Our wafer coating tracks need a photoresist dispense pump that sits in the chemical cabinet and meters one shot of resist for each wafer.
It draws from a bottle and pushes through a filter to the nozzle. We need 1,000 a year.

1. Shots from 0.5 to 4 mL, after up to 0.5 mL has been purged, repeating within 0.5% of the largest shot.
2. 3 mL/s at 5 mPa·s and 0.5 mL/s at 80 mPa·s, with at least 0.1 MPa available for filter and line.
3. Gas must be cleared to a drain. Refilling must not draw resist through the filter.
4. Wetted parts must resist photoresist, PGMEA, ethyl lactate and cyclohexanone, and must not expose resist to metal.
5. One shot every 30 s, day and night, for a year between services, at 18 to 28 °C.
6. Units stand side by side at 65 mm pitch. Each may be 310 mm long and 220 mm high, without hoses, and weigh 3 kg. Outside services join at one end.
7. Two M6 screws, 35 mm apart in the cabinet floor, hold it. It must come off them for bench service.
8. A capsule filter, 80 x 50 x 70 mm, belongs to the unit and counts within its size limits. Its three M10 x 1 ports, for 4 x 3 mm tube, face along the unit, about 30, 45 and 48 mm above its base. It is changed without opening the case.
9. The track brings 1/4 inch supply, 4 x 3 mm drain and 1/8 inch outlet tube; 4 mm hoses for air at 0.4 MPa, nitrogen at 0.2 MPa, vacuum at -0.07 MPa and exhaust; and 24 V DC, 8 W at most.
10. If air or power fails, every liquid way must close. The solvents are flammable, so the case must be earthed.
11. A leak of one full shot inside the case must be held and reported.
12. This is a premium product: clean, repeatable shots matter more than price. The maker is a precision machining and sheet-metal shop that also moulds small plastic parts. It has no moulds for parts larger than a fist, and one fitter builds each unit with hand tools.

The designer's answer:

**What one shot asks for**

1. The chamber must hold 4 + 0.5 = 4.5 mL. I give it 5.95 mL, so a shot ends before the diaphragm reaches the head.
2. A repeat error of 0.5% of 4 mL is 0.02 mL. The diaphragm sweeps about 1.9 mL per mm at the start of its stroke, so its position must be known to 0.01 mm.
3. A shot every 30 s is about a million cycles a year. Fatigue of thin plastic webs therefore governs the liquid end.

**Pushing resist without a sliding seal**

4. Nitrogen pushes a PTFE diaphragm. A 20 mm piston would need 4,500 / 314 = 14 mm of stroke, with a wetted seal that rubs and sheds particles. A motor behind the diaphragm loses on width: backing plate, head and body take 27 mm, and a 34 mm motor and two 1 mm covers bring that to 63 mm. Only 2 mm of the 65 mm pitch would remain for its screw, its coupling and the gap to the next unit. Gas also loads the whole web evenly, so the web carries little pressure difference.
5. The web runs from 57 mm diameter in to a 20 mm hub, which travels 5 mm. Its mean area is π/12 x (57² + 57 x 20 + 20²) = 1,254 mm², which gives 188 N at 0.15 MPa.
6. The web is 0.35 mm thick with one convolution. Measured along its curve it is 18.7 mm long, as is each dish it settles into, so it bends without stretching. The sharpest change is from a 17.4 mm radius one way to 52 mm the other: 0.175 x (1/17.4 + 1/52.3) = 1.3% strain.
7. PTFE creeps under clamping. Eight M3 screws act through disc springs, at about 330 N each. Their 2,640 N lands on a ring from 57 to 62 mm diameter: 2,640 / 467 mm² = 5.7 MPa. A 0.4 mm gap between head and air body keeps all of it on the rim.
8. A steel stem on the hub carries a magnet past a Hall sensor. The swept volume per mm falls from 1.9 to 0.64 mL along the stroke, so the controller uses a volume curve that is trimmed for each pump by weighing shots.

**Four valves, and gas that finds its own way up**

9. The filter sits after the pump. Ahead of it, every refill would pull resist through the filter under vacuum. Supply, filter, vent and discharge valves separate refill, purge and shot.
10. Resist enters the chamber low and leaves high, then rises to the filter. The vent line takes gas from there to the drain.
11. Each valve is a PTFE diaphragm poppet with 0.6 mm of lift, opened by air and shut by a spring. Air at 0.4 MPa on an 18 mm piston with an 8 mm rod gives 0.4 x 204 = 82 N. The spring gives about 45 N when shut. Estimated worst opposition is 20 N from the bowl, 3 N under the seat, 2 N from the web and 15 N of friction, which leaves 5 N on the seat.
12. The filter valve plugs straight into the pump outlet, so one O-ring replaces a tube and its two joints. Its stub floats on an O-ring, while a steel backing plate sets its position.
13. The discharge valve has a speed controller so that it shuts softly. The pump draws back 0.15 mL, twice what the valve displaces: half just before it moves and half as it closes.

**A filter on the step, services at one end**

14. The case is L-shaped. Its low part is 127 mm long and 118 mm high and carries the filter. A filter placed beyond a 250 mm case would need at least 330 mm, over the 310 mm limit. The filter's tubes reach out through a window in the step wall.
15. Air control fills the low end, the pump the middle, and three of the valves stand behind the port panel. A machined manifold carries solenoids, proportional valves and gas sensor, which saves the hoses between them.
16. The chassis and upper frame are 1.5 mm stainless steel 304, and the covers are 1 mm. Cover screws sit in 2 mm dimples, so their heads stand only 0.4 mm proud. Two keyholes in the foot fit the M6 screws. Three spare air ports are plugged.
17. The pump's foot is also a drip tray. Its sump is about 50 x 34 x 5.5 mm, with an optical leak sensor. The sensor's head and a land for the drip guard take 0.5 mL each, which leaves 8 mL.
18. The front face of the supply valve overhangs the foot by 3.5 mm, so its drips would miss the tray. The drip guard, a folded 1.5 mm sheet on two M2 screws, reaches 2 mm past that face and slopes over the tray's rim into the sump.

**Making 1,000 a year**

- Frame, covers, plates, drip guard and keepers: laser-cut, then folded or dimpled as needed. The case is too large for the maker's moulds, and this way needs no large press tool.
- Pump head and valve bodies: machined PTFE. PTFE cannot be injection-moulded, and the sealing faces need cutting anyway.
- Diaphragms: turned and milled PTFE, with the finished side supported while the second side is cut.
- Valve cylinders and caps, tube nuts and the common tube sleeves: moulded. Most are used several times per pump. They need draft, and the cylinder bores are finished by cutting.
- Air body, foot, port block and manifold: machined and anodised 6061, since none touches resist in normal use.
- Liquid tubes: PFA, bent hot, with their ends widened after the nuts are on.
- Bought: solenoid and proportional valves, sensors, O-rings, disc springs, air fittings, screws and socket.

**Building from the liquid end outwards**

1. Weld the end panel to the chassis and the top plate to the upper frame, then passivate.
2. Build the supply, vent and discharge valves, greasing the piston rings and their bores, and make up the four tube lines.
3. Build the pump with its nipple, pressure cell and backing plate. Build the filter valve on that plate, then add the foot with its drip guard, the tubes, and the other valves with their bracket on the bench, where spanners have room.
4. Fit the port block, the liquid end and then the manifold into the chassis.
5. Fit the upper frame, air hoses, control board and wiring.
6. Leak-test, set the speed controller, weigh shots, flush and dry. Fit port plugs and covers.

**Check against the brief**

- Shot size: met; 4.5 mL is needed and 5.95 mL is swept. Repeatability: to be tested.
- Flow: to be tested. At 80 mPa·s and 0.5 mL/s, the 304 mm of 3 mm bore tube costs 6 kPa and the 1.8 mm outlet 4 kPa. With the valves I estimate 15 kPa, leaving 0.135 MPa.
- Gas clearing: to be tested. No refill through the filter: met, as the filter valve is shut.
- Chemical resistance: met by choice of material; resist touches only PTFE, PFA and FFKM seals.
- A year at one shot per 30 s: to be tested. The webs are the weak spots, at an estimated 1.0 to 1.2% strain in the 0.22 mm valve webs and 1.3% in the pump's.
- Temperature: not shown yet. The unit is meant for 15 to 35 °C, but PTFE changes its volume by about 1% near 19 °C. What that does to clamping, seats and shot volume must be worked out, then tested at 18 and 28 °C.
- Size: met at 279.5 x 58.8 x 200 mm, with screw heads and port plugs, against 310 x 65 x 220 mm. Mass: estimated 2.6 kg against 3 kg, dry and without the filter; to be weighed.
- Mounting: met by keyholes 35 mm apart, whose 14 mm holes let the unit lift off over the screw heads. Services at one end: met for tubes and hoses; the electrical socket faces the same way, in a recess 46.5 mm back from that end.
- Filter: met; its 80 mm length has 92 mm between the top screws and the nuts, its top comes to 189 mm, and three outside nuts release it.
- Tubes, hoses and supply: met by ports for 1/4 inch, 4 x 3 mm and 1/8 inch tube, four push-in fittings for 4 mm hose and a 24 V socket. Power: seven coils take 4.2 W; the total is estimated at 6 W of the 8 W allowed, to be measured.
- Closing on failure: to be tested. Springs shut all four valves, and loss of power also lets the pump's gas off. The 5 N seat margin is thin and must be leak-tested. Before that, the closing spring's load tolerance must be taken off it, and a stronger spring chosen if too little is left. Earthing: a stud on the upper frame is wired to the socket; continuity from there to chassis and covers is to be measured.
- Leak: the sump's 8 mL has room for a full shot; holding and detecting a leak are to be tested, also with drips from the front face of the supply valve, which the drip guard leads into the sump. The tray does not catch drips from the outside nuts, nor from the rear face of the discharge valve, which overhangs the foot by 2 mm. Before release, a second drip guard must be added that leads drips from that face into the tray; the model still lacks it.
- One fitter with hand tools: the assembly time for 1,000 a year has still to be worked out.
- Price: not costed. Machined fluoropolymer and per-pump trimming are the price of clean shots.

design.py (build123d, millimetres) builds the pieces and their assembly, and ends with product, the parts list, where each made piece names the folder of its shop programs. Its other words: bodies: what moves as one, the first standing still; joins: how the copies of a body hold; joints: a tree, each at 0 in the pose drawn; holds_by: the pair that keeps a setting, or hand, or load; stops: copies that meet at the end of a range; springs: their two ends; order: each copy with the way it comes from, and how far; show: about six seconds of the product at work; stands: false if it is held, hung or bolted down; mounted: what a wall, door or bench holds; comes_out: pulls right out; bends: pressed aside as the other moves; part_of: the larger machine; yearly: how many are made in a year; spec: the ratings, loads, sizes and flows of such a product; drives: what moves each axis; tools: tool points with their payload; harnesses: wires and cables with their ends, holds and runs, cut to length; tolerances: datums, sizes and fits that matter, by piece. Part 1 of 4:

FILE: design.py
"""Air-driven photoresist dispense pump with a filter loop."""

from collections import namedtuple
from math import cos, hypot, pi, radians, sin, sqrt, tan

from build123d import *


# ---------------------------------------------------------------- case
LENGTH, WIDTH, HEIGHT = 250, 58, 200
STEP_X, DECK_Z = 127, 118
COVER_T, FRAME_T, BEND_R = 1, 1.5, 1.5
HALF = WIDTH / 2 - COVER_T
CORNER_R, STEP_R, PLATE_GAP = 3, 2, 0.3
VENT_W, VENT_H, VENT_PITCH, VENT_COUNT = 3, 38, 7.5, 4
VENT_GROUPS = [(x, z) for x in (46, 91) for z in (29, 88.5)]
SIGHT_AT, SIGHT_L, SIGHT_W = (227, 113), 31, 6
DIMPLE_D, DIMPLE_FLAT_D, DIMPLE_DEPTH, DIMPLE_R = 13.5, 8.5, 2, 1.5
FLOOR_TABS, DECK_TAB, ROOF_TAB, SHELF_TAB = [(11, 6), (220, 6)], (19, 112), (141, 194), (212.5, 173.5)
COVER_SCREWS = [*FLOOR_TABS, DECK_TAB, ROOF_TAB, SHELF_TAB]
TAB_W, TAB_END, TAB_NOTCH, TAB_RELIEF, TAB_RELIEF_DEPTH = 10, 5, 15, 1, 3.8
TAB_Y = HALF - DIMPLE_DEPTH
FOOT_L = 29.5
KEYHOLE_X, KEYHOLE_Y, KEYHOLE_D, KEYHOLE_SLOT_W, KEYHOLE_TRAVEL = 265, 17.5, 14, 6.5, 9.5
FLANGE_L = 12.5
TOP_PLATE_X, TOP_PLATE_L = 2, 30
TOP_SCREWS = [(7, -21.5), (7, 21.5)]
WINDOW_W, WINDOW_TOP = 39, 192.5
WINDOW_BOTTOM = 126
SOCKET_WALL_X, SHELF_Z = 203.5, 180
TONGUE_X, TONGUE_Y = 246, (-HALF, -1.5)
STAY_X, STAY_ROOT_Y, STAY_FOOT_Z, STAY_SCREW_Z = (222, 235), 16, 146, (151, 163)
PANEL_X, PANEL_TOP = LENGTH - FRAME_T, 170
NOTCH_Y, NOTCH_Z, NOTCH_R, NOTCH_LIP_R = -1, 150.5, 11, 5
DRAIN_HOLE_D, OUT_HOLE_D = 17, 15
AIR_WINDOW_Z, AIR_WINDOW_R = (20, 90), 2.5
PUMP_FLOOR_SCREWS = [(120.5, -7.5), (120.5, 14.5), (170, -7), (170, 17)]
BLOCK_FLOOR_SCREW = (245.5, 23)
MANIFOLD_SCREWS = [(24.5, 32), (24.5, 42), (24.5, 90)]
SOCKET_Z, SOCKET_L, SOCKET_H, SOCKET_EARS, SOCKET_PROUD = 189.5, 43, 11.5, [(48, 7.5), (50, 4.5)], 3
SOCKET_HOLE, SOCKET_DEPTH = (44, 9), 10
SOCKET_PINS, SOCKET_PITCH = 20, 2
EARTH_AT, EARTH_STUD_L, EARTH_RING_T = (153, 21), 8, 0.8

# ---------------------------------------------------------------- screws
PITCH = {2: 0.4, 2.5: 0.45, 3: 0.5, 4: 0.7, 5: 0.8}
CLEAR = {2: 2.4, 2.5: 2.9, 3: 3.4, 4: 4.5}
DISC_SPRINGS, DISC_BORE, DISC_CONE = {2.5: (6, 0.3), 3: (8, 0.5)}, 3.2, 0.05  # outside and thickness, bore, and the cone that is left when fitted
DISC_COUNTS = {2.5: 6, 3: 3}  # in series under each screw
STACK_H = {d: DISC_COUNTS[d] * (thickness + DISC_CONE) for d, (_, thickness) in DISC_SPRINGS.items()}
LOCK_WASHER_D, LOCK_WASHER_T = 5.5, 0.7
VALVE_WASHER_T, CLINCH_HOLE = 0.5, 4.2
SINK_D, SINK_HOLE, FLAT_HEAD_D, EASE_D = {2.5: 5.5, 3: 6.3}, {2.5: 3, 3: 3.8}, {2.5: 4.7, 3: 5.5}, 4  # ISO 15065 countersinks for ISO 7046 heads
DRAFT, EDGE, ROOT_R = 0.5, 0.3, 0.5

# ---------------------------------------------------------------- liquid fittings
# Sleeve fittings: the tube is stretched over the bulge of a sleeve, which slips into a threaded nipple; the nut pinches the tube on the sleeve's nose, and presses its tail into a cone.
# A joint is measured from the tip of the nose, z outward. hexagon is (across flats, across corners, length).
Fitting = namedtuple("Fitting", "tube tube_bore bore shank recess thread pitch shoulder nut_l nut_end hexagon ring_d")
INLET_FITTING = Fitting(6.35, 4.35, 3.3, 6.3, 8.9, 12.7, 1.27, 15.5, 20.5, 2, (17, 19, 8), 19)  # 1/4 inch tube, 1/2-20 UNF
TUBE_FITTING = Fitting(4, 3, 2.5, 4.5, 5.6, 9, 1, 12, 16, 1.5, (12, 13.4, 6.5), 12.5)  # 4 x 3 tube, M9 x 1
OUTLET_FITTING = Fitting(3.18, 2.18, 1.8, 3.6, 4.7, 8, 1, 11, 16, 1.5, (11, 12.2, 6.5), 11.5)  # 1/8 inch tube, M8 x 1
FILTER_FITTING = TUBE_FITTING._replace(thread=10, nut_l=22)  # 4 x 3 tube, M10 x 1
NOSE_ANGLE, SLEEVE_GRIP, SLEEVE_FLANGE_L, SLEEVE_LIP, SLEEVE_TIGHT, TUBE_THINNING = 30, 6, 1, 0.4, 0.08, 0.75
MOUTH_Z, SLEEVE_SEAT_Z, SKIRT_L, GATE_FLAT_X = -4.5, -7.4, 2.5, 2.35
TAIL_BITE = 0.06  # how far the nut drives the sleeve's tail into its cone, where it seals
TUBE_PINCH = 0.25  # the share of the tube's wall by which a nut pinches it
WAIST_Z, BULGE_H, WAIST_TIGHT = -2.4, 0.3, 0.2
NUT_SEAT_Z, NUT_FLOOR_Z, NUT_THREAD_Z, NUT_PLAY = -0.7, -0.3, -1.5, 0.2
FILTER_NUT_D, FILTER_COLLAR_D, FILTER_COLLAR_L, FILTER_MOUTH_D, FILTER_TAIL_D, FILTER_TAIL_L = 13, 14.5, 5.5, 11, 11.5, 2.5
GAUGE_T, GAUGE_LUG_W, GAUGE_LUG_H, GAUGE_ROOT_R = 1.5, 2, 1, 0.6
PLUG_CORD, PLUG_PROUD = 1.5, 2.3
PLUG_GROOVE_W, GAUGE_GRIP, GAUGE_SLIT, NUT_TURNS = 1.2, 0.2, 1, 14
GAUGE_GAP = 0.8  # left between a tightened port nut and its ring, for tolerances and retightening
PLUG_RINGS = {INLET_FITTING: 5, TUBE_FITTING: 3, OUTLET_FITTING: 2}
IN_TIP, DRAIN_TIP, OUT_TIP = (274.5, -12.5, 159), (270.5, 7.5, 116.5), (267, 7.5, 41.5)
FILTER_X = 122.5
FILTER_IN, FILTER_OUT, FILTER_VENT = (FILTER_X, -12, 149), (FILTER_X, -12, 164), (FILTER_X, 12, 167)
FILTER_NUT_SLIDE, TIE_W, TIE_T, TIE_HEAD, TIE_TAIL = 12, 2.5, 1, 3.5, 11
TUBE_BEND_R = 10  # each tube runs straight for 22 or more behind its sleeves, so that the nuts draw back for flaring and fitting
SUCTION_LOOP_X, SUCTION_KNEE, SUCTION_FOOT_X = 104, (211, -18, 132), 236
FEED_KNEE_Z, FEED_KNEE_X, VENT_RISER_X, RETURN_DROP_X, RETURN_KNEE_Z = 130, 147, 174, 165, 130

# ---------------------------------------------------------------- liquid valves
# A valve is measured from the middle of its passage: x along the flow, z toward the actuator.
# The pump's pressure comes from under each seat, and lifts a shut valve with 3 N.
# The spring shuts it with 45 N, against 20 N from the liquid in the bowl, 2 N from the web and 15 N of friction in the greased rings; pilot air opens it with 82 N.
# The valves are drawn at half lift, where their webs are cut and free of strain; without pilot air they rest shut
VALVE_X, FILTER_VALVE_GAP = 234, 0.5
VALVE_W, VALVE_CORNER_R, VALVE_SCREW_PITCH = 23, 2.5, 18
VALVE_UNDER, VALVE_TOP, BASE_T, BASE_SCREW_PITCH = 6.5, 8.5, 3, 11
SUPPLY_UNDER = SHELF_Z - FRAME_T - BASE_T - IN_TIP[2]
VALVE_LIFT = 0.6
SHUT, OPEN = -VALVE_LIFT / 2, VALVE_LIFT / 2
RIM_D, RIM_Z, RIM_T, LAND_D, LAND_H, VALVE_RING_BORE, VALVE_RING_ROOM = 21, 5, 1.5, 19, 0.2, 17, 1.15
WEB_T, WEB_RISE, WET_CREST_D, DRY_CREST_D, DRY_ARCH_R, RIM_BORE = 0.22, 0.8, 13, 12.6, 4, 17.8
BOWL_D, BOWL_Z, SEAT_D, SEAT_Z, SEAT_CHAMFER = 17, 2.8, 5, 4, 0.5
SIDE_HOLE_X, PASSAGE_D, PASSAGE_OVERRUN, PASSAGE_SHORT = 7, 2.5, 1, 0.5
POPPET_D, POPPET_STEM_D, POPPET_NECK_D, POPPET_NECK_L, POPPET_HEAD_L = 6.5, 3.4, 2.4, 1.3, 2
KEEPER_D, KEEPER_T, KEEPER_PLAY, KEEPER_SLOT_W, KEEPER_EYE_D, KEEPER_EYE_X = 11.5, 1, 0.05, 2.6, 3.7, 2.8
POPPET_Z, RIM_TOP, CREST_Z = SEAT_Z + OPEN, RIM_Z + RIM_T, RIM_Z + WEB_RISE
ROD_Z, SPIGOT_Z = RIM_TOP, RIM_TOP + VALVE_RING_ROOM
BORE_D, ROD_D, PISTON_PLAY = 18, 8, 0.1
ROD_BORE_Z, BORE_Z, CYLINDER_TOP, LEAD_IN = 8.5, 13, 21, 0.7
ROD_GUIDE_D, DRY_ROOM_D, DRY_ROOM_TOP, RING_LIP_D, RING_LIP_H, CROWN_CHAMFER = 10.4, 15, 10.5, 16.8, 1, 0.8
PISTON_Z, PISTON_TOP, PISTON_RING_Z, ROD_RING_Z = 13.8, 18.5, 16.3, 10.3
RING_CORD, RING_GROOVE_W, RING_GROOVE_DEPTH, PISTON_RING_BORE, ROD_RING_BORE = 1.5, 2, 1.25, 15.5, 5.5
PILOT_Z, PILOT_BOSS_X, PILOT_BOSS_D, PILOT_HOLE_Z, PILOT_HOLE_D, WEEP_Z, WEEP_L = 15, 15, 8, 14, 1.2, 10.1, 5
INSERT_D, INSERT_L, INSERT_HOLE_L = 4, 4, 4.5
CAP_FLANGE_TOP, CAP_TOP, CAP_DOME_D, CAP_DOME_R, CAP_ROOT_R, SPRING_POCKET_D, BREATHER_D, BREATHER_X = 23.5, 30, 16, 2, 1, 11.8, 2, 2.5
VALVE_SCREW_Z = CAP_FLANGE_TOP + VALVE_WASHER_T + STACK_H[2.5]
SPRING_D, SPRING_WIRE, SPRING_FITTED, SPRING_FREE, SPRING_COILS = 11, 1.3, 8.7, 14, 3
SPRING_Z = PISTON_TOP + KEEPER_T
POPPET_HEAD_Z = SPRING_Z + KEEPER_PLAY
BRACKET_Y = DRAIN_TIP[1] + VALVE_UNDER + BASE_T
BRACKET_END_X, BRACKET_Z, BRACKET_SHOULDER_Z = 248, (1.8, 169), 128
EAR_W, EAR_TIP_Y, EAR_ROOT_Z, EAR_Z = 19, 2, 55, OUT_TIP[2] + VALVE_UNDER + BASE_T
BRACKET_SCREWS = [(243.5, 60), (243.5, 100)]
BRACE_TOE, BRACE_HEEL_X, BRACE_ROOT_Z, BRACE_SCREW_X, BRACE_SLOT_L = (179.5, 10), 192, (42, 68), 184, 4.4

# ---------------------------------------------------------------- pump
# The pump is measured from the middle of the air body's joint face: x along the case, y downward, z toward the air side.
PUMP_X, PUMP_W, PUMP_CHAMFER = 142, 78, 5
FOOT_T, FOOT_X, FOOT_Y, FOOT_SCREW_PITCH, FOOT_SCREW_SEAT, FOOT_COUNTERBORE_D = 7, (100, 248), (-27, 21.5), 48, 4.5, 8
FOOT_STEP_X, FOOT_TAB_STEP, FOOT_R, TRAY_R = 173, (210, -20.5), 6.5, 4.5
TRAY_RIM, TRAY_DEPTH, TRAY_LANDS = 1.5, 3, [((100, 128), -11.5), ((128, 156), -2), ((156, 178), -11.5), ((178, 196), 5.5)]  # each land's x and its front y
SUMP_X, SUMP_DEPTH = TRAY_LANDS[-1][0][1], 5.5
LEAK_AT, LEAK_GAP, LEAK_W, LEAK_HEAD_L, LEAK_EAR_L, LEAK_EAR_T, LEAK_SCREW_X = (198, 9.5), 0.3, 8, 12, 13, 3, (-10, -5)
GUARD_X, GUARD_Y, GUARD_TOP = (219, 246), (-5.5, -14, -26.5), 18  # its y at the inner edge, the fold and the front edge
GUARD_LAND_AT, GUARD_LAND, GUARD_SCREW_PITCH, GUARD_THREAD_L = (232.5, -9), (16, 6, 6.5), 10, 4
HEAD_T, HEAD_GAP, HEAD_PORT_Z, HEAD_PORT_R, BACKING_T = 15, 0.4, -8.5, 26, 3
PUMP_Y, PUMP_Z = IN_TIP[1] - HEAD_PORT_Z, FRAME_T + FOOT_T + PUMP_W / 2
STROKE = 5
# The web sweeps 2 mL a mm as it leaves the gas dish, and 0.64 near the head. The controller reads volume from this curve, which weighed shots trim for each pump.
SWEPT_ML = [0, 0.96, 1.81, 2.56, 3.25, 3.88, 4.41, 4.88, 5.29, 5.63, 5.95]  # at even steps of the hub's stroke
DIAPHRAGM_D, DIAPHRAGM_T, DIAPHRAGM_RIM_T, DIAPHRAGM_ROOT_R, SPIGOT_PLAY = 68, 0.35, 2.5, 1, 0.2
DISH_RIM_D, DISH_FLOOR_D, HEAD_LAND_D, HUB_ROOM_Z = 57, 20, 62, 4
DIAPHRAGM_Z = -DIAPHRAGM_RIM_T
DRY_Z = DIAPHRAGM_Z + DIAPHRAGM_T
RIM_RING_BORE, RIM_GROOVE_DEPTH = 62, 1.15
RIM_GROOVE_R = (RIM_RING_BORE + RING_CORD) / 2
RUNNEL_W, RUNNEL_DEPTH, RUNNEL_EDGE_R, HEAD_PASSAGE_D = 1.8, 1, 0.5, 2.9
PUMP_SCREW_R, PUMP_SCREW_COUNT, PUMP_SCREW_L = 37.5, 8, 30
AIR_BODY_T, BOSS_D, BOSS_TOP, FOOT_THREAD_L, HALL_THREAD_L = 9, 14, 22.5, 9, 5
HUB_STUD_D, HUB_STUD_L, HUB_RELIEF = 4, 9.5, (3, 1.5)
STEM_D, STEM_L, STEM_PLAY, STEM_FLAT, STEM_ROOM_D = 8, 18, 0.2, 0.25, 9  # pressing the bush in takes half of the play
BUSH_D, BUSH_L, BUSH_TIGHT = 11, 9, 0.09
BEAD_H, BEAD_L, BEAD_RAMP = 0.1, 1.5, 0.5
DISH_Z, GAS_DISH_Z, BUSH_Z = DIAPHRAGM_Z - STROKE / 2, DRY_Z + STROKE / 2, STROKE / 2
STEM_ROOM_Z = BUSH_Z + STEM_L + 0.5
GAS_PORT_X, GAS_HOLE_D, ELBOW_SWIVEL = 8, 3, 40
STUB_L, STUB_END_GAP, STUB_LAND = 5, 0.2, 1
Stub = namedtuple("Stub", "socket play ring_bore cord groove_w")
INLET_STUB = Stub(6, 0.1, 4.5, 1, 1.3)
OUTLET_STUB = Stub(7.3, 0.3, 5, RING_CORD, RING_GROOVE_W)  # it floats on its O-ring, so that the backing plate alone sets the filter valve's height
NIPPLE_THREAD, NIPPLE_PITCH, NIPPLE_THREAD_L, NIPPLE_STUD_L, NIPPLE_RELIEF = 8, 1, 10, 17, (6.6, 1.5)
NIPPLE_HEX, NIPPLE_CORNERS_D, NIPPLE_HEX_L, PORT_THREAD_L, PORT_CORE_L = 12.7, 14.5, 4, 11.5, 13
CELL_D, CELL_L, CELL_NECK_D, CELL_NECK_L, FACE_RING_ROOM, POCKET_PLAY = 12.5, 7, 6, 3.5, 0.75, 0.1
CELL_SPRING_BORE, CELL_SPRING_T, CELL_SPRING_H = 6.2, 0.35, 0.5  # 0.8 high when free
MAGNET_D, MAGNET_T, HALL_SIZE, HALL_Y, HALL_SCREW_PITCH, HALL_EAR_T = 6, 8, (20, 5, 8), 9.7, 15, 1

# ---------------------------------------------------------------- air and control
AIR_Y, AIR_PORT_Z, AIR_PORT_PITCH, AIR_PORT_COUNT = 23.5, 25, 10, 7
AIR_PORTS = [AIR_PORT_Z + k * AIR_PORT_PITCH for k in range(AIR_PORT_COUNT)]
USED_PORTS, SPARE_PORTS = AIR_PORTS[:2] + AIR_PORTS[-2:], AIR_PORTS[2:-2]  # used: pilot air, vacuum, exhaust, nitrogen
PANEL_SCREW_Z, SPARE_PLUG_SUNK, AIR_MOUTH_D = 94, 2, 5.6
BLOCK_T, BLOCK_TOP = 10, 105
BLOCK_RELIEFS, BLOCK_LIP = [((9, 55), 1.2), ((12, 21), 1.8)], 1  # each relief's z and depth
BLOCK_Y = (BRACKET_Y + FRAME_T, HALF - 0.3)
PUSH_IN_D, PUSH_IN_L, RELEASE_L, FITTING_THREAD_L, HOSE_D = 7.6, 15.5, 1.3, 3.5, 4
HOSE_STOP = 3  # a hose bottoms so far from the foot of a push-in fitting, or from an elbow's axis
AIR_THREAD_L, FRAME_THREAD_L, SOLENOID_THREAD_L, SPACER_THREAD_L, GALLERY_THREAD_L, CROSS_THREAD_L = 5, 7.5, 4.6, 6, 5.2, 4
BARB_L, BARB_HEX_L, PILOT_HOSE_D, ELBOW_H, ELBOW_L = 7, 2.5, 3.2, 9, 14
BARB_STUDS = {3: (4.5, 3), 5: (7, FITTING_THREAD_L)}  # across flats and length of thread
BANJO_D, BANJO_Z, BANJO_TOP, BANJO_SWIVEL = 5, 5, 7.5, 40
THROTTLE_D, THROTTLE_TOP, THROTTLE_ARM, THROTTLE_NUT_T, THROTTLE_KNOB_D, THROTTLE_KNOB_Z = 7, 11, 6.5, 1.5, 5, (15, 19)
MANIFOLD_END_X, MANIFOLD_Y, MANIFOLD_Z = 96, (13.5, 27.5), (11, 107.5)
MANIFOLD_ARM_X, MANIFOLD_ARM_Z, MANIFOLD_WINDOW = 30, (17, 101), ((18, 49), (26, 93))
MANIFOLD_ARM_R, MANIFOLD_WINDOW_R = 5, 7
ROW_Z, ROW_PITCH, GALLERY_OVERRUN, CROSS_OVERRUN = 17.5, 10.5, 1.5, 0.3
ROWS = [ROW_Z + k * ROW_PITCH for k in range(9)]
AIR_ROW, VACUUM_ROW, *PILOT_ROWS, EXHAUST_ROW, NITROGEN_ROW, PUMP_ROW = ROWS
FEED_ROWS, REGULATOR_ROWS = [AIR_ROW, VACUUM_ROW, EXHAUST_ROW, NITROGEN_ROW], [VACUUM_ROW, NITROGEN_ROW, PUMP_ROW]
PILOT_X, REGULATOR_X, GALLERY_Y, GAS_SENSOR_AT, GAS_SENSOR_L = 61, 77, 19.2, (83, 54), 14
GALLERY_D, LONG_ROW_D, PILOT_ROW_D, SHORT_ROW_D, CROSS_D = 3.3, 3.5, 3.3, 2.5, 2.5
ROW_DEPTH, GALLERY_DEPTH = AIR_Y - MANIFOLD_Y[0], GALLERY_Y - MANIFOLD_Y[0]
STATIONS = [(PILOT_X, z) for z in PILOT_ROWS] + [(REGULATOR_X, z) for z in REGULATOR_ROWS]
SOLENOID_BODY, COIL_L, SOLENOID_PORT_PITCH, SOLENOID_PORT_D = (18, 10, 12), 17, 3.5, 1.2
SOLENOID_SCREWS, GASKET_SIZE, GASKET_ROOM = [(7, 3), (-7, -3)], (10.5, 4, 1.5), 1.2
AIR_GALLERY_X, EXHAUST_GALLERY_X = PILOT_X - SOLENOID_PORT_PITCH, PILOT_X + SOLENOID_PORT_PITCH
GAS_GALLERY_X, RELIEF_GALLERY_X = REGULATOR_X - SOLENOID_PORT_PITCH, REGULATOR_X + SOLENOID_PORT_PITCH
CROSS_HOLES = [(AIR_GALLERY_X, AIR_ROW), (EXHAUST_GALLERY_X, EXHAUST_ROW)]
GALLERY_LENGTHS = [PILOT_ROWS[-1] - MANIFOLD_Z[0], MANIFOLD_Z[1] - PILOT_ROWS[0], MANIFOLD_Z[1] - VACUUM_ROW]
RELIEF_LENGTH = MANIFOLD_Z[1] - EXHAUST_ROW
SPACER_L, SPACERS = 20, [(x, z) for x in (12, 89.5) for z in (22.5, 96.5)]
BOARD_X, BOARD_Z, BOARD_T, BOARD_NOTCH_X, BOARD_NOTCH_Z = (6, 97), (12, 104), 1.6, 24, (28, 91)
BOARD_Y = MANIFOLD_Y[0] - SPACER_L
COIL_PLUG_X, COIL_PLUG_Z, COIL_PLUG_PITCH = 25, 34, 8.5
PLUG_COLUMN_X, SENSOR_PLUG_Z, SENSOR_PLUG_PITCH, MAIN_PLUG_Z, LEAK_PLUG = 92, 32, 10, 80, (72, 16.5)
TIE_MOUNT_W, TIE_MOUNT_H, ROOF_MOUNT, DECK_MOUNT, FOOT_MOUNT = 12.5, 3.5, (160, -16), (112, -20), (142, 14)

X, Y, Z = Vector(1, 0, 0), Vector(0, 1, 0), Vector(0, 0, 1)
ON_BASE = (Align.CENTER, Align.CENTER, Align.MIN)


# ---------------------------------------------------------------- helpers
def frame(origin, z_dir, x_dir=None):
    """A place whose z points along z_dir."""
    return Plane(Vector(origin), x_dir or (Y if abs(z_dir.X) > 0.5 else X), z_dir).location


def raised(z):
    return Location((0, 0, z))


def half_section(points, plane=Plane.XZ, rounds=()):
    """The half section of a round piece from (radius, height) corners; a third item is the centre of an arc that ends there; rounds are (corner, radius)."""
    with BuildSketch(plane) as section:
        with BuildLine():
            for start, end in zip(points, [*points[1:], points[0]]):
                if len(end) == 2:
                    Line(start[:2], end)
                else:
                    first, last = Vector(start[:2]) - end[2], Vector(end[:2]) - end[2]
                    ThreePointArc(start[:2], (first + last).normalized() * first.length + end[2], end[:2])
        make_face()
        for corner, radius in rounds:
            fillet(section.vertices().sort_by_distance(corner)[0], radius)
    return section.sketch


def solid_section(outline, plane=Plane.XZ, rounds=()):
    """The half section between an outline and the axis."""
    return half_section([(0, outline[0][1]), *outline, (0, outline[-1][1])], plane, rounds)


def ogee(start, end, share=0.5):
    """Two arcs that lead from one level to another; the first takes this share of the way."""
    (r0, z0), (r1, z1) = start, end
    radii = ((r1 - r0) ** 2 + (z1 - z0) ** 2) / (2 * (z1 - z0))
    return [(r0 + share * (r1 - r0), z0 + share * (z1 - z0), (r0, z0 + share * radii)), (r1, z1, (r1, z1 - (1 - share) * radii))]


def turned(place, outline, mode=Mode.ADD):
    """A round feature about the z of a place."""
    with Locations(place):
        add(Solid.revolve(solid_section(outline).face(), 360, Axis.Z), mode=mode)


def between(u, v, radius=0, mode=Mode.ADD):
    """A rectangle between two pairs of limits."""
    with Locations((sum(u) / 2, sum(v) / 2)):
        size = abs(u[1] - u[0]), abs(v[1] - v[0])
        return RectangleRounded(*size, radius, mode=mode) if radius else Rectangle(*size, mode=mode)


def folded_section(plane, *corners):
    """The section of a folded frame sheet, from the corners of its middle line."""
    with BuildSketch(plane) as section:
        with BuildLine():
            FilletPolyline(*corners, radius=BEND_R + FRAME_T / 2)
        trace(line_width=FRAME_T)
    return section.sketch


def drill(places, d, depth):
    """Holes that run down the -z of each place and end in the drill's point."""
    point = d / 2 / tan(radians(59))
    with Locations(*places):
        add(Solid.revolve(half_section([(0, 0), (d / 2, 0), (d / 2, -depth), (0, -depth - point)]).face(), 360, Axis.Z), mode=Mode.SUBTRACT)


def bore(places, d, depth):
    """Flat-bottomed holes that run down the -z of each place."""
    with Locations(*places):
        Cylinder(d / 2, depth, align=(Align.CENTER, Align.CENTER, Align.MAX), mode=Mode.SUBTRACT)


def tap(places, d, depth):
    """Blind tapped holes, the core drilled three pitches deeper."""
    drill(places, d - PITCH[d], depth + 3 * PITCH[d])
    bore(places, d, depth)


def countersink(places, d):
    """Seats for countersunk screws in frame sheet."""
    bore(places, SINK_HOLE[d], FRAME_T)
    ease(places, SINK_HOLE[d], SINK_D[d])


def ease(places, d=3, mouth=EASE_D):
    """Chamfers at mouths; at a tapped M3 they keep a countersunk head's cone clear."""
    with Locations(*places):
        Cone(d / 2, mouth / 2, (mouth - d) / 2, align=(Align.CENTER, Align.CENTER, Align.MAX), mode=Mode.SUBTRACT)


def tab_faces(*screws):
    """Where the covers lie on their tabs."""
    return [frame((x, side * TAB_Y, z), side * Y) for x, z in screws for side in (-1, 1)]


def cover_tabs(screw, sheet_z):
    """A pair of tabs for clinch nuts, set in from notches in the level sheet whose middle lies at sheet_z."""
    x, z = screw
    tip = z + (TAB_END if z > sheet_z else -TAB_END)
    for side in (-1, 1):
        with BuildSketch(Plane.XY.offset(sheet_z)) as notch:
            between((x - TAB_NOTCH / 2, x + TAB_NOTCH / 2), (side * TAB_Y, side * HALF))
            between((x - TAB_W / 2 - TAB_RELIEF, x + TAB_W / 2 + TAB_RELIEF), (side * (TAB_Y - TAB_RELIEF_DEPTH), side * HALF))
        extrude(notch.sketch, amount=FRAME_T / 2, both=True, mode=Mode.SUBTRACT)
        middle = side * (TAB_Y - FRAME_T / 2)
        extrude(folded_section(Plane.YZ.offset(x), (side * (TAB_Y - TAB_RELIEF_DEPTH), sheet_z), (middle, sheet_z), (middle, tip)), amount=TAB_W / 2, both=True)
    bore(tab_faces(screw), CLINCH_HOLE, FRAME_T)


def hexagon(across_flats, z, corner_r=0):
    with BuildSketch(Plane.XY.offset(z)) as section:
        RegularPolygon(across_flats / 2, 6, major_radius=False)
        if corner_r:
            fillet(section.vertices(), corner_r)
    return section.sketch


def lean(height):
    """What a moulded wall of this height loses to draft."""
    return height * tan(radians(DRAFT))


# ---------------------------------------------------------------- case
def keyholes():
    """For two M6 screws."""
    with BuildSketch() as holes:
        with Locations((KEYHOLE_X, -KEYHOLE_Y), (KEYHOLE_X, KEYHOLE_Y)):
            Circle(KEYHOLE_D / 2)
            with Locations((KEYHOLE_TRAVEL / 2, 0)):
                SlotCenterToCenter(KEYHOLE_TRAVEL, KEYHOLE_SLOT_W)
    return holes.sketch


def filter_window(plane):
    """The filter's ports reach through this arch."""
    spring_line = WINDOW_TOP - WINDOW_W / 2
    with BuildSketch(plane) as window:
        between((-WINDOW_W / 2, WINDOW_W / 2), (WINDOW_BOTTOM, spring_line))
        fillet(window.vertices().group_by(Axis.Y)[0], CORNER_R)
        with Locations((0, spring_line)):
            Circle(WINDOW_W / 2)
    return window.sketch


def make_chassis():
    mid = FRAME_T / 2
    with BuildPart() as chassis:
        extrude(folded_section(Plane.XZ, (LENGTH + FOOT_L, mid), (mid, mid), (mid, DECK_Z - mid), (FLANGE_L, DECK_Z - mid)), amount=HALF, both=True)
        fillet(chassis.edges().filter_by(Axis.Z).group_by(Axis.X)[-1], CORNER_R)
        extrude(keyholes(), amount=FRAME_T, mode=Mode.SUBTRACT)
        for screw in FLOOR_TABS:
            cover_tabs(screw, mid)
        countersink([*FLOOR_SEATS, *WALL_SEATS], 3)
        bore(FLANGE_HOLES, CLINCH_HOLE, FRAME_T)
    return chassis.part


def make_upper_frame():
    mid, shelf_end, stay_y = FRAME_T / 2, SHELF_TAB[0] + TAB_W / 2, BRACKET_Y + 1.5 * FRAME_T
    with BuildPart() as upper:
        extrude(folded_section(Plane.XZ, (DECK_TAB[0] - TAB_W / 2, DECK_Z - mid), (STEP_X + mid, DECK_Z - mid), (STEP_X + mid, HEIGHT - mid),
                               (SOCKET_WALL_X - mid, HEIGHT - mid), (SOCKET_WALL_X - mid, SHELF_Z - mid), (shelf_end, SHELF_Z - mid)), amount=HALF, both=True)
        with BuildSketch(Plane.XY.offset(SHELF_Z)):  # the tongue carries the supply valve
            between((shelf_end, TONGUE_X), TONGUE_Y)
            between((shelf_end, STAY_X[1]), (TONGUE_Y[1], STAY_ROOT_Y))
        extrude(amount=-FRAME_T)
        # a stay, screwed to the valve bracket, closes the frame at the port end
        extrude(folded_section(Plane.YZ.offset(STAY_X[0]), (STAY_ROOT_Y, SHELF_Z - mid), (stay_y, SHELF_Z - mid), (stay_y, STAY_FOOT_Z)), amount=STAY_X[1] - STAY_X[0], dir=X)
        bore(STAY_SEATS, CLEAR[3], FRAME_T)
        fillet(upper.edges().filter_by(Axis.Z).group_by(Axis.X)[-1], STEP_R)
        for screw, top in ((DECK_TAB, DECK_Z), (ROOF_TAB, HEIGHT), (SHELF_TAB, SHELF_Z)):
            cover_tabs(screw, top - mid)
        extrude(filter_window(Plane.YZ.offset(STEP_X)), amount=FRAME_T, mode=Mode.SUBTRACT)
        with BuildSketch(Plane(SOCKET)):
            Rectangle(*SOCKET_HOLE)
        extrude(amount=-FRAME_T, mode=Mode.SUBTRACT)
        countersink(base_seats(SUPPLY_BASE), 2.5)
        bore([EARTH], 3, FRAME_T)
    return upper.part


def cover_outline(plane):
    low = DECK_Z - PLATE_GAP  # a dimple passes under the top plate
    with BuildSketch(plane) as outline:
        Polygon((0, 0), (LENGTH, 0), (LENGTH, HEIGHT), (STEP_X, HEIGHT), (STEP_X, low), (0, low), align=None)
        fillet(outline.vertices().sort_by_distance((STEP_X, DECK_Z))[1:], CORNER_R)
        fillet(outline.vertices().sort_by_distance((STEP_X, DECK_Z))[0], STEP_R)
    return outline.sketch


def cover_slots(plane, sight_slot):
    with BuildSketch(plane) as slots:
        with Locations(*VENT_GROUPS), GridLocations(VENT_PITCH, 0, VENT_COUNT, 1):
            SlotOverall(VENT_H, VENT_W, rotation=90)
        if sight_slot:
            with Locations(SIGHT_AT):
                SlotOverall(SIGHT_L, SIGHT_W)
    return slots.sketch


def dimples(inward, depth, mode=Mode.ADD):
    """The five dimples, on the surface that lies so deep under the cover's outer face."""
    slope = (DIMPLE_D - DIMPLE_FLAT_D) / 2
    wider = depth * (hypot(DIMPLE_DEPTH, slope) - slope) / DIMPLE_DEPTH
    rim, floor, brim = (DIMPLE_D / 2 + wider, 0), (DIMPLE_FLAT_D / 2 + wider, DIMPLE_DEPTH), DIMPLE_D / 2 + DIMPLE_R
    section = solid_section([(brim, -COVER_T / 2), (brim, 0), rim, floor], rounds=[(rim, DIMPLE_R + COVER_T - depth), (floor, DIMPLE_R + depth)])
    with Locations(*[frame((x, inward * depth, z), inward * Y) for x, z in COVER_SCREWS]):
        add(Solid.revolve(section.face(), 360, Axis.Z), mode=mode)


def cover(inward, sight_slot):
    """A side cover with its outer face on y = 0; inward is the sign of y toward the inside."""
    with BuildPart() as sheet:
        extrude(cover_outline(Plane.XZ), amount=COVER_T, dir=inward * Y)
        dimples(inward, COVER_T)
        dimples(inward, 0, Mode.SUBTRACT)
        extrude(cover_outline(Plane.XZ), amount=WIDTH, both=True, mode=Mode.INTERSECT)
        bore([frame((x, 0, z), -inward * Y) for x, z in COVER_SCREWS], CLEAR[3], DIMPLE_DEPTH + COVER_T)
        extrude(cover_slots(Plane.XZ, sight_slot), amount=COVER_T, both=True, mode=Mode.SUBTRACT)
    return sheet.part


def make_front_cover():
    return cover(1, sight_slot=False)


def make_rear_cover():
    return cover(-1, sight_slot=True)


def make_top_plate():
    with BuildPart() as plate:
        with BuildSketch():
            between((TOP_PLATE_X, TOP_PLATE_X + TOP_PLATE_L), (-HALF, HALF), radius=1)
            with Locations(*TOP_SCREWS):
                Circle(CLEAR[3] / 2, mode=Mode.SUBTRACT)
        extrude(amount=COVER_T)
    return plate.part


def make_end_panel():
    """Flat, with the case's y and z as its x and y."""
    with BuildPart() as panel:
        with BuildSketch() as blank:
            Polygon((-HALF, FRAME_T), (HALF, FRAME_T), (HALF, PANEL_TOP), (NOTCH_Y, PANEL_TOP), (NOTCH_Y, NOTCH_Z), (-HALF, NOTCH_Z), align=None)
            fillet(blank.vertices().sort_by_distance((NOTCH_Y, NOTCH_Z))[0], NOTCH_R)
            fillet(blank.vertices().sort_by_distance((NOTCH_Y, PANEL_TOP))[0], NOTCH_LIP_R)
            between((BLOCK_Y[0], WIDTH), AIR_WINDOW_Z, AIR_WINDOW_R, Mode.SUBTRACT)
            for centre, d in ((DRAIN_TIP[1:], DRAIN_HOLE_D), (OUT_TIP[1:], OUT_HOLE_D), ((AIR_Y, PANEL_SCREW_Z), CLEAR[3])):
                with Locations(centre):
                    Circle(d / 2, mode=Mode.SUBTRACT)
        extrude(amount=FRAME_T)
    return panel.part


def bracket_outline(plane):
    """An upright for the valves and the upper frame, and a brace down to the pump's foot."""
    (low, high), (left, right) = BRACKET_Z, STAY_X
    with BuildSketch(plane) as outline:
        Polygon((BRACE_TOE[0], low), (BRACE_HEEL_X, low), (left, BRACE_ROOT_Z[0]), (left, EAR_ROOT_Z), (BRACKET_END_X, EAR_ROOT_Z), (BRACKET_END_X, BRACKET_SHOULDER_Z),
                (right, high), (left, high), (left, BRACE_ROOT_Z[1]), BRACE_TOE, align=None)
        fillet(outline.vertices(), STEP_R)
        with Locations(*BRACKET_SCREWS):
            Circle(CLEAR[3] / 2, mode=Mode.SUBTRACT)
        with Locations((BRACE_SCREW_X, BRACE_SEAT.position.Z)):
            SlotOverall(BRACE_SLOT_L, CLEAR[3], mode=Mode.SUBTRACT)
    return outline.sketch


def make_valve_bracket():
    """The discharge valve hangs from its ear, actuator down, so that the way out of its bowl is at the top."""
    mid = FRAME_T / 2
    with BuildPart() as bracket:
        extrude(bracket_outline(Plane.XZ.offset(-BRACKET_Y)), amount=FRAME_T, dir=Y)
        extrude(folded_section(Plane.YZ.offset(VALVE_X), (BRACKET_Y + mid, EAR_ROOT_Z), (BRACKET_Y + mid, EAR_Z + mid), (EAR_TIP_Y, EAR_Z + mid)), amount=EAR_W / 2, both=True)
        countersink(base_seats(VENT_BASE), 2.5)
        bore(base_seats(DISCHARGE_BASE), CLEAR[2.5], FRAME_T)
        bore(BRACKET_NUTS, CLINCH_HOLE, FRAME_T)
    return bracket.part


# ---------------------------------------------------------------- liquid fittings and tubes
def make_up(fitting):
    """How far a nut goes from finger-tight, as drawn, until it has pinched the tube: a quarter turn on a 4 mm tube."""
    return TUBE_PINCH * (fitting.tube - fitting.tube_bore) / 2 / sin(radians(NOSE_ANGLE))


def nipple_length(fitting):
    """From the tip of the sleeve to the shoulder, inside the case. A gauge ring's room stays free, so a nut bears on its tube alone and can be retightened."""
    return fitting.nut_l - fitting.nut_end + make_up(fitting) + GAUGE_T


def port_length(fitting):
    """Likewise at a port, where a gauge ring lies on the shoulder."""
    return nipple_length(fitting) + GAUGE_GAP


def bell_d(fitting):
    """Across the tube where it is stretched over the sleeve."""
    return fitting.shank + (fitting.tube - fitting.tube_bore) * TUBE_THINNING


def on_nose(fitting, d):
    """The corner at which the sleeve's nose has grown to d."""
    return d / 2, (fitting.tube_bore - d) / 2 / tan(radians(NOSE_ANGLE))


def on_shoulder(fitting, d):
    """Likewise outside the tube, where the nut bears."""
    return d / 2, (fitting.tube - fitting.tube_bore) / 2 * tan(radians(NOSE_ANGLE / 2)) + (fitting.tube - d) / 2 / tan(radians(NOSE_ANGLE))


def on_tail(fitting, d):
    """The corner at which the sleeve's tail, and the cone that seats it, have narrowed to d."""
    return d / 2, (d - bell_d(fitting)) / 2 / tan(radians(NOSE_ANGLE)) - SLEEVE_GRIP - SLEEVE_FLANGE_L


def nipple_outline(fitting, gap=0):
    """From the mouth back to the shoulder. The thread runs out under the nut's skirt, so that no relief weakens the root."""
    crest, depth, foot = fitting.thread / 2, 0.7 * fitting.pitch, -nipple_length(fitting) - gap
    return [(crest - depth, MOUTH_Z), (crest, MOUTH_Z - depth), (crest, foot + EDGE), (crest + EDGE, foot, (crest + EDGE, foot + EDGE))]


def nipple_inside(fitting):
    """From the mouth in to the passage."""
    room, (throat, end) = fitting.recess / 2, on_tail(fitting, fitting.bore)
    cone = throat + (SLEEVE_SEAT_Z - end - TAIL_BITE) * tan(radians(NOSE_ANGLE))
    return [(room + EDGE, MOUTH_Z), (room, MOUTH_Z - EDGE), (room, SLEEVE_SEAT_Z), (cone, SLEEVE_SEAT_Z), (throat, end + TAIL_BITE)]


def waist(d):
    """The seat behind a bulge of this diameter, where the tube shrinks in again."""
    return [(d / 2 - BULGE_H, WAIST_Z), (d / 2 - BULGE_H, -SLEEVE_GRIP)]


def sleeve_outline(fitting):
    """From the tip of the nose to the end of the tail."""
    shank, flange = fitting.shank + SLEEVE_TIGHT, bell_d(fitting)
    return [(fitting.tube_bore / 2, 0), on_nose(fitting, shank), *waist(shank), (flange / 2, -SLEEVE_GRIP), on_tail(fitting, flange), on_tail(fitting, fitting.bore + 2 * SLEEVE_LIP)]


def sleeve(fitting, drafted=False):
    outline = sleeve_outline(fitting)
    end = outline[-1][1]
    with BuildPart() as insert:
        revolve(half_section([(fitting.bore / 2, 0), *outline, (fitting.bore / 2 + drafted * lean(-end), end)]), Axis.Z)
    return insert.part


def make_inlet_sleeve():
    return sleeve(INLET_FITTING)


def make_tube_sleeve():
    with BuildPart() as insert:
        add(sleeve(TUBE_FITTING, drafted=True))
        split(bisect_by=Plane.YZ.offset(GATE_FLAT_X), keep=Keep.BOTTOM)  # a flat on the flange leaves room for the gate's stub
    return insert.part


def make_outlet_sleeve():
    return sleeve(OUTLET_FITTING)


def nut_hollow(fitting, *mouth):
    """The half section of the room in a nut: the bore for the tube, the cone that bears on it, the thread, then the corners of the mouth."""
    throat, corner = on_shoulder(fitting, fitting.tube + NUT_PLAY), (fitting.thread / 2, NUT_FLOOR_Z)
    cone = (throat[0] + (throat[1] - NUT_SEAT_Z) * tan(radians(NOSE_ANGLE)), NUT_SEAT_Z)
    return solid_section([(throat[0] + lean(fitting.nut_end), fitting.nut_end), throat, cone, corner, *mouth], rounds=[(corner, ROOT_R)])


def hexagon_foot(fitting):
    return fitting.nut_end - fitting.hexagon[2]


def union_nut(fitting):
    """A round barrel, and at its outer end a crowned hexagon, whose corners run out into the barrel."""
    (flats, corners, hexagon_l), end = fitting.hexagon, fitting.nut_end
    mouth, hexagon_z, run_out = end - fitting.nut_l, hexagon_foot(fitting), corners - flats
    root, crown = (flats / 2 - lean(hexagon_l), hexagon_z - run_out), (corners / 2 - lean(hexagon_l), end)
    thread_r, skirt_r, skirt_z = fitting.thread / 2, fitting.thread / 2 + EDGE, mouth + SKIRT_L
    with BuildPart() as nut:
        extrude(hexagon(flats, hexagon_z), amount=hexagon_l, taper=DRAFT)
        extrude(hexagon(flats, hexagon_z), amount=mouth - hexagon_z)
        revolve(solid_section([(flats / 2 - lean(fitting.nut_l), mouth), root, (corners / 2, hexagon_z), crown], rounds=[(crown, corners / 5)]), Axis.Z, mode=Mode.INTERSECT)
        revolve(nut_hollow(fitting, (thread_r, skirt_z), (skirt_r, skirt_z - EDGE), (skirt_r + lean(SKIRT_L), mouth)), Axis.Z, mode=Mode.SUBTRACT)
    return nut.part


def make_inlet_nut():
    return union_nut(INLET_FITTING)


def make_union_nut():
    return union_nut(TUBE_FITTING)


def make_outlet_nut():
    return union_nut(OUTLET_FITTING)


def make_filter_nut():
    fitting, r = FILTER_FITTING, FILTER_NUT_D / 2
    mouth, tail_z = fitting.nut_end - fitting.nut_l, fitting.nut_end - FILTER_TAIL_L
    collar_z, mouth_r = mouth + FILTER_COLLAR_L, FILTER_MOUTH_D / 2
    steps = [(FILTER_COLLAR_D / 2 - lean(FILTER_COLLAR_L), collar_z), (r, collar_z + 1), (r - lean(tail_z - collar_z), tail_z - 0.5),
             (FILTER_TAIL_D / 2 + lean(FILTER_TAIL_L), tail_z)]
    end = (FILTER_TAIL_D / 2, fitting.nut_end)
    with BuildPart() as nut:
        revolve(solid_section([(FILTER_COLLAR_D / 2, mouth), *steps, end], rounds=[*[(step, ROOT_R) for step in steps], (end, 1)]), Axis.Z)
        revolve(nut_hollow(fitting, (fitting.thread / 2, collar_z), (mouth_r, collar_z - fitting.pitch), (mouth_r + lean(FILTER_COLLAR_L), mouth)), Axis.Z, mode=Mode.SUBTRACT)
    return nut.part


def gauge_outline(fitting):
    with BuildSketch() as outline:
        Circle(fitting.ring_d / 2)
        RectangleRounded(fitting.ring_d + 2 * GAUGE_LUG_H, GAUGE_LUG_W, EDGE)
        fillet(outline.vertices().sort_by_distance((0, 0, 0))[:4], GAUGE_ROOT_R)
    return outline.sketch

def gauge_ring(fitting):
    """A slit ring that springs over the thread and grips the plain root; the nut pinches the tube before it meets the ring, which ends its retightening."""
    with BuildPart() as ring:
        with BuildSketch():
            add(gauge_outline(fitting))
            Circle((fitting.thread - GAUGE_GRIP) / 2, mode=Mode.SUBTRACT)
            between((-GAUGE_SLIT / 2, GAUGE_SLIT / 2), (0, -fitting.ring_d), mode=Mode.SUBTRACT)
        extrude(amount=GAUGE_T)
    return ring.part


def make_inlet_gauge_ring():
    return gauge_ring(INLET_FITTING)


def make_gauge_ring():
    return gauge_ring(TUBE_FITTING)


def make_outlet_gauge_ring():
    return gauge_ring(OUTLET_FITTING)


def plug_outline(fitting):
    """From the outer end to the lip of the cup."""
    r, root, groove, cup = fitting.tube / 2, PLUG_RINGS[fitting] / 2, fitting.nut_end, bell_d(fitting)
    return [(r - EDGE, groove + PLUG_PROUD), (r, groove + PLUG_PROUD - EDGE), (r, groove + PLUG_GROOVE_W), (root, groove + PLUG_GROOVE_W), (root, groove), (r, groove),
            on_shoulder(fitting, fitting.tube), on_shoulder(fitting, cup), (cup / 2, on_nose(fitting, fitting.shank)[1])]


def shipping_plug(fitting):
    """It stands in for the tube: the nut presses its cup on the sleeve's nose, and an O-ring outside keeps it in the nut."""
    with BuildPart() as plug:
        revolve(half_section([(0, fitting.nut_end + PLUG_PROUD), *plug_outline(fitting), on_nose(fitting, fitting.shank), on_nose(fitting, 0)]), Axis.Z)
    return plug.part


def make_inlet_plug():
    return shipping_plug(INLET_FITTING)


def make_drain_plug():
    return shipping_plug(TUBE_FITTING)


def make_outlet_plug():
    return shipping_plug(OUTLET_FITTING)


def plain_tube(points):
    with BuildPart() as tube:
        with BuildLine() as path:
            FilletPolyline(*points, radius=TUBE_BEND_R)
        with BuildSketch(Plane(frame(points[0], (points[1] - points[0]).normalized()))):
            Circle(TUBE_FITTING.tube / 2)
            Circle(TUBE_FITTING.tube_bore / 2, mode=Mode.SUBTRACT)
        sweep(path=path.line)
    return tube.part


def liquid_tube(corners):
    """A 4 x 3 tube through the corners, drawn from its first end; each end is stretched by half its bore over a sleeve, and shrinks tight on it."""
    fitting, across, closer = TUBE_FITTING, bell_d(TUBE_FITTING), WAIST_TIGHT - SLEEVE_TIGHT
    points = [Vector(corner) - Vector(corners[0]) for corner in corners]
    start, crest = on_shoulder(fitting, fitting.tube), on_nose(fitting, fitting.shank)
    ends = [frame(points[0], (points[1] - points[0]).normalized()), frame(points[-1], (points[-2] - points[-1]).normalized())]
    bell = half_section([(fitting.tube_bore / 2, start[1]), (fitting.tube_bore / 2, 0), crest, *waist(fitting.shank - closer),
                         *reversed(waist(across - closer)), (across / 2, crest[1]), on_shoulder(fitting, across), start])
    first, last = [end * raised(start[1]) for end in ends]
    with BuildPart() as tube:
        add(plain_tube([first.position, *points[1:-1], last.position]))
        with Locations(*ends):
            add(Solid.revolve(bell.face(), 360, Axis.Z))
    return tube.part


def make_filter_feed_tube():
    return liquid_tube(FEED_ROUTE)


def make_filter_vent_tube():
    return liquid_tube(VENT_ROUTE)


def make_filter_return_tube():
    return liquid_tube(RETURN_ROUTE)


def make_suction_tube():
    return liquid_tube(SUCTION_ROUTE)


# ---------------------------------------------------------------- liquid valves
def valve_screw_pattern():
    return GridLocations(VALVE_SCREW_PITCH, VALVE_SCREW_PITCH, 2, 2)


def port_outline(port, reach):
    """A valve's long nipple, from its mouth back to the body."""
    return [*nipple_outline(port, GAUGE_GAP), (port.shoulder / 2, -port_length(port)), (port.shoulder / 2, VALVE_W / 2 - reach)]


def stub_outline(stub, length):
    """From the tip back: a stub that plugs into the pump head, where an O-ring seals it radially however the PTFE settles."""
    r, root, groove_end = (stub.socket - stub.play) / 2, stub.ring_bore / 2, -STUB_LAND - stub.groove_w
    return [(r - EDGE, 0), (r, -EDGE), (r, -STUB_LAND), (root, -STUB_LAND), (root, groove_end), (r, groove_end), (r, -length)]


def nipple(tip, fitting, outline, depth):
    """A nipple with its seat, and a passage that ends so far behind the sleeve's tip."""
    turned(tip, outline)
    turned(tip, nipple_inside(fitting), Mode.SUBTRACT)
    drill([tip], fitting.bore, depth)


def valve_block(under):
    """The square with its seat and bowl. Its top face stops the cylinder, with 1.4 MPa; the raised land round the bowl bears only an O-ring's 180 N, 3.2 MPa."""
    with BuildPart() as block:
        with BuildSketch(Plane.XY.offset(-under)):
            Rectangle(VALVE_W, VALVE_W)
            with valve_screw_pattern():
                Circle(CLEAR[2.5] / 2, mode=Mode.SUBTRACT)
        extrude(amount=under + VALVE_TOP)
        revolve(solid_section([(RIM_D / 2 + EDGE, VALVE_TOP), (RIM_D / 2, VALVE_TOP - EDGE), (RIM_D / 2, RIM_Z - LAND_H), (LAND_D / 2, RIM_Z - LAND_H), (LAND_D / 2, RIM_Z),
                               (BOWL_D / 2, RIM_Z), (BOWL_D / 2, BOWL_Z), (SEAT_D / 2, BOWL_Z), (SEAT_D / 2, SEAT_Z - SEAT_CHAMFER), (SEAT_D / 2 - SEAT_CHAMFER, SEAT_Z)]),
                Axis.Z, mode=Mode.SUBTRACT)
        drill(SEAT_HOLES, PASSAGE_D, SEAT_Z + PASSAGE_OVERRUN)
    return block.part


def valve_body(port, tip_x, under):
    """The short nipple, toward -x, leads under the seat; the long one leads to the bowl round it."""
    reach = tip_x - VALVE_X
    with BuildPart() as body:
        add(valve_block(under))
        nipple(SHORT_TIP, TUBE_FITTING, nipple_outline(TUBE_FITTING), SHORT_REACH - PASSAGE_SHORT)
        nipple(frame((reach, 0, 0), X), port, port_outline(port, reach), reach - SIDE_HOLE_X - PASSAGE_SHORT)
    return body.part


def make_filter_valve_body():
    """An angle body: the stub leads from the pump under the seat, and the nipple from the top of the bowl to the filter."""
    with BuildPart() as body:
        add(valve_block(VALVE_UNDER))
        nipple(BOWL_TIP, TUBE_FITTING, nipple_outline(TUBE_FITTING), SHORT_REACH - SIDE_HOLE_X - PASSAGE_SHORT)
        turned(VALVE_STUB, stub_outline(OUTLET_STUB, STUB_L))
        drill([VALVE_STUB], PASSAGE_D, STUB_L + VALVE_W / 2 - PASSAGE_SHORT)
    return body.part


def make_supply_valve_body():
    return valve_body(INLET_FITTING, IN_TIP[0], SUPPLY_UNDER)


def make_valve_body():
    return valve_body(TUBE_FITTING, DRAIN_TIP[0], VALVE_UNDER)


def make_discharge_valve_body():
    return valve_body(OUTLET_FITTING, OUT_TIP[0], VALVE_UNDER)


def make_valve_base():
    with BuildPart() as base:
        with BuildSketch():
            RectangleRounded(VALVE_W, VALVE_W, 1)
            with valve_screw_pattern():
                Circle(2.5 / 2, mode=Mode.SUBTRACT)
        extrude(amount=BASE_T)
        bore(BASE_HOLES, 2.5, BASE_T)
    return base.part


def poppet_stem_outline():
    """From the tip of a valve diaphragm's stem, over its head and neck, to the back of the poppet."""
    r, neck, tip, neck_z = POPPET_STEM_D / 2, POPPET_NECK_D / 2, POPPET_HEAD_Z + POPPET_HEAD_L, POPPET_HEAD_Z - POPPET_NECK_L
    return [(r - EDGE, tip), (r, tip - EDGE), (r, POPPET_HEAD_Z), (neck, POPPET_HEAD_Z), (neck, neck_z), (r, neck_z), (r, ROD_Z)]


def make_valve_diaphragm():
    """The web is an arch that bears the liquid in tension, and bends by half the lift each way: 1% of strain, and 1.2% at 0.15 MPa."""
    hub, rim, wall = POPPET_D / 2, (RIM_D - PISTON_PLAY) / 2, RIM_BORE / 2
    crest, poppet_edge, bowl_edge = (WET_CREST_D / 2, CREST_Z), (hub, POPPET_Z), (BOWL_D / 2, RIM_Z)
    roots = [(r, CREST_Z + WEB_T - DRY_ARCH_R + sqrt(DRY_ARCH_R**2 - (r - DRY_CREST_D / 2) ** 2)) for r in (hub, wall)]
    with BuildPart() as diaphragm:
        with BuildSketch(Plane.XZ) as section:
            with BuildLine():
                Polyline(poppet_edge, (0, POPPET_Z), (0, POPPET_HEAD_Z + POPPET_HEAD_L), *poppet_stem_outline(), (hub, ROD_Z), roots[0])
                RadiusArc(*roots, DRY_ARCH_R)
                Polyline(roots[1], (wall, RIM_TOP), (rim, RIM_TOP), (rim, RIM_Z), bowl_edge)
                TangentArc(crest, bowl_edge, tangent=(1, 0))
                TangentArc(crest, poppet_edge, tangent=(-1, 0))
            make_face()
            fillet([section.vertices().sort_by_distance(root)[0] for root in roots], ROOT_R)
        revolve(axis=Axis.Z)
    return diaphragm.part


def ring(inside, outside, height, end=Align.MIN):
    with BuildPart() as band:
        Cylinder(outside / 2, height, align=(Align.CENTER, Align.CENTER, end))
        Cylinder(inside / 2, height, align=(Align.CENTER, Align.CENTER, end), mode=Mode.SUBTRACT)
    return band.part


def make_stem_keeper():
    """Its eye passes the head of the diaphragm's stem, and its slot slides under it; the spring then holds it on the piston, and the cap's pocket keeps it in the middle."""
    with BuildPart() as keeper:
        with BuildSketch():
            Circle(KEEPER_D / 2)
            with Locations((KEEPER_EYE_X / 2, 0)):
                SlotCenterToCenter(KEEPER_EYE_X, KEEPER_SLOT_W, mode=Mode.SUBTRACT)
            with Locations((KEEPER_EYE_X, 0)):
                Circle(KEEPER_EYE_D / 2, mode=Mode.SUBTRACT)
        extrude(amount=KEEPER_T)
    return keeper.part


def make_closing_spring():
    return ring(SPRING_D - 2 * SPRING_WIRE, SPRING_D, SPRING_FITTED)


def ring_groove(bore_d, z):
    r, root = (bore_d - PISTON_PLAY) / 2, bore_d / 2 - RING_GROOVE_DEPTH
    return [(r, z - RING_GROOVE_W / 2), (root, z - RING_GROOVE_W / 2), (root, z + RING_GROOVE_W / 2), (r, z + RING_GROOVE_W / 2)]
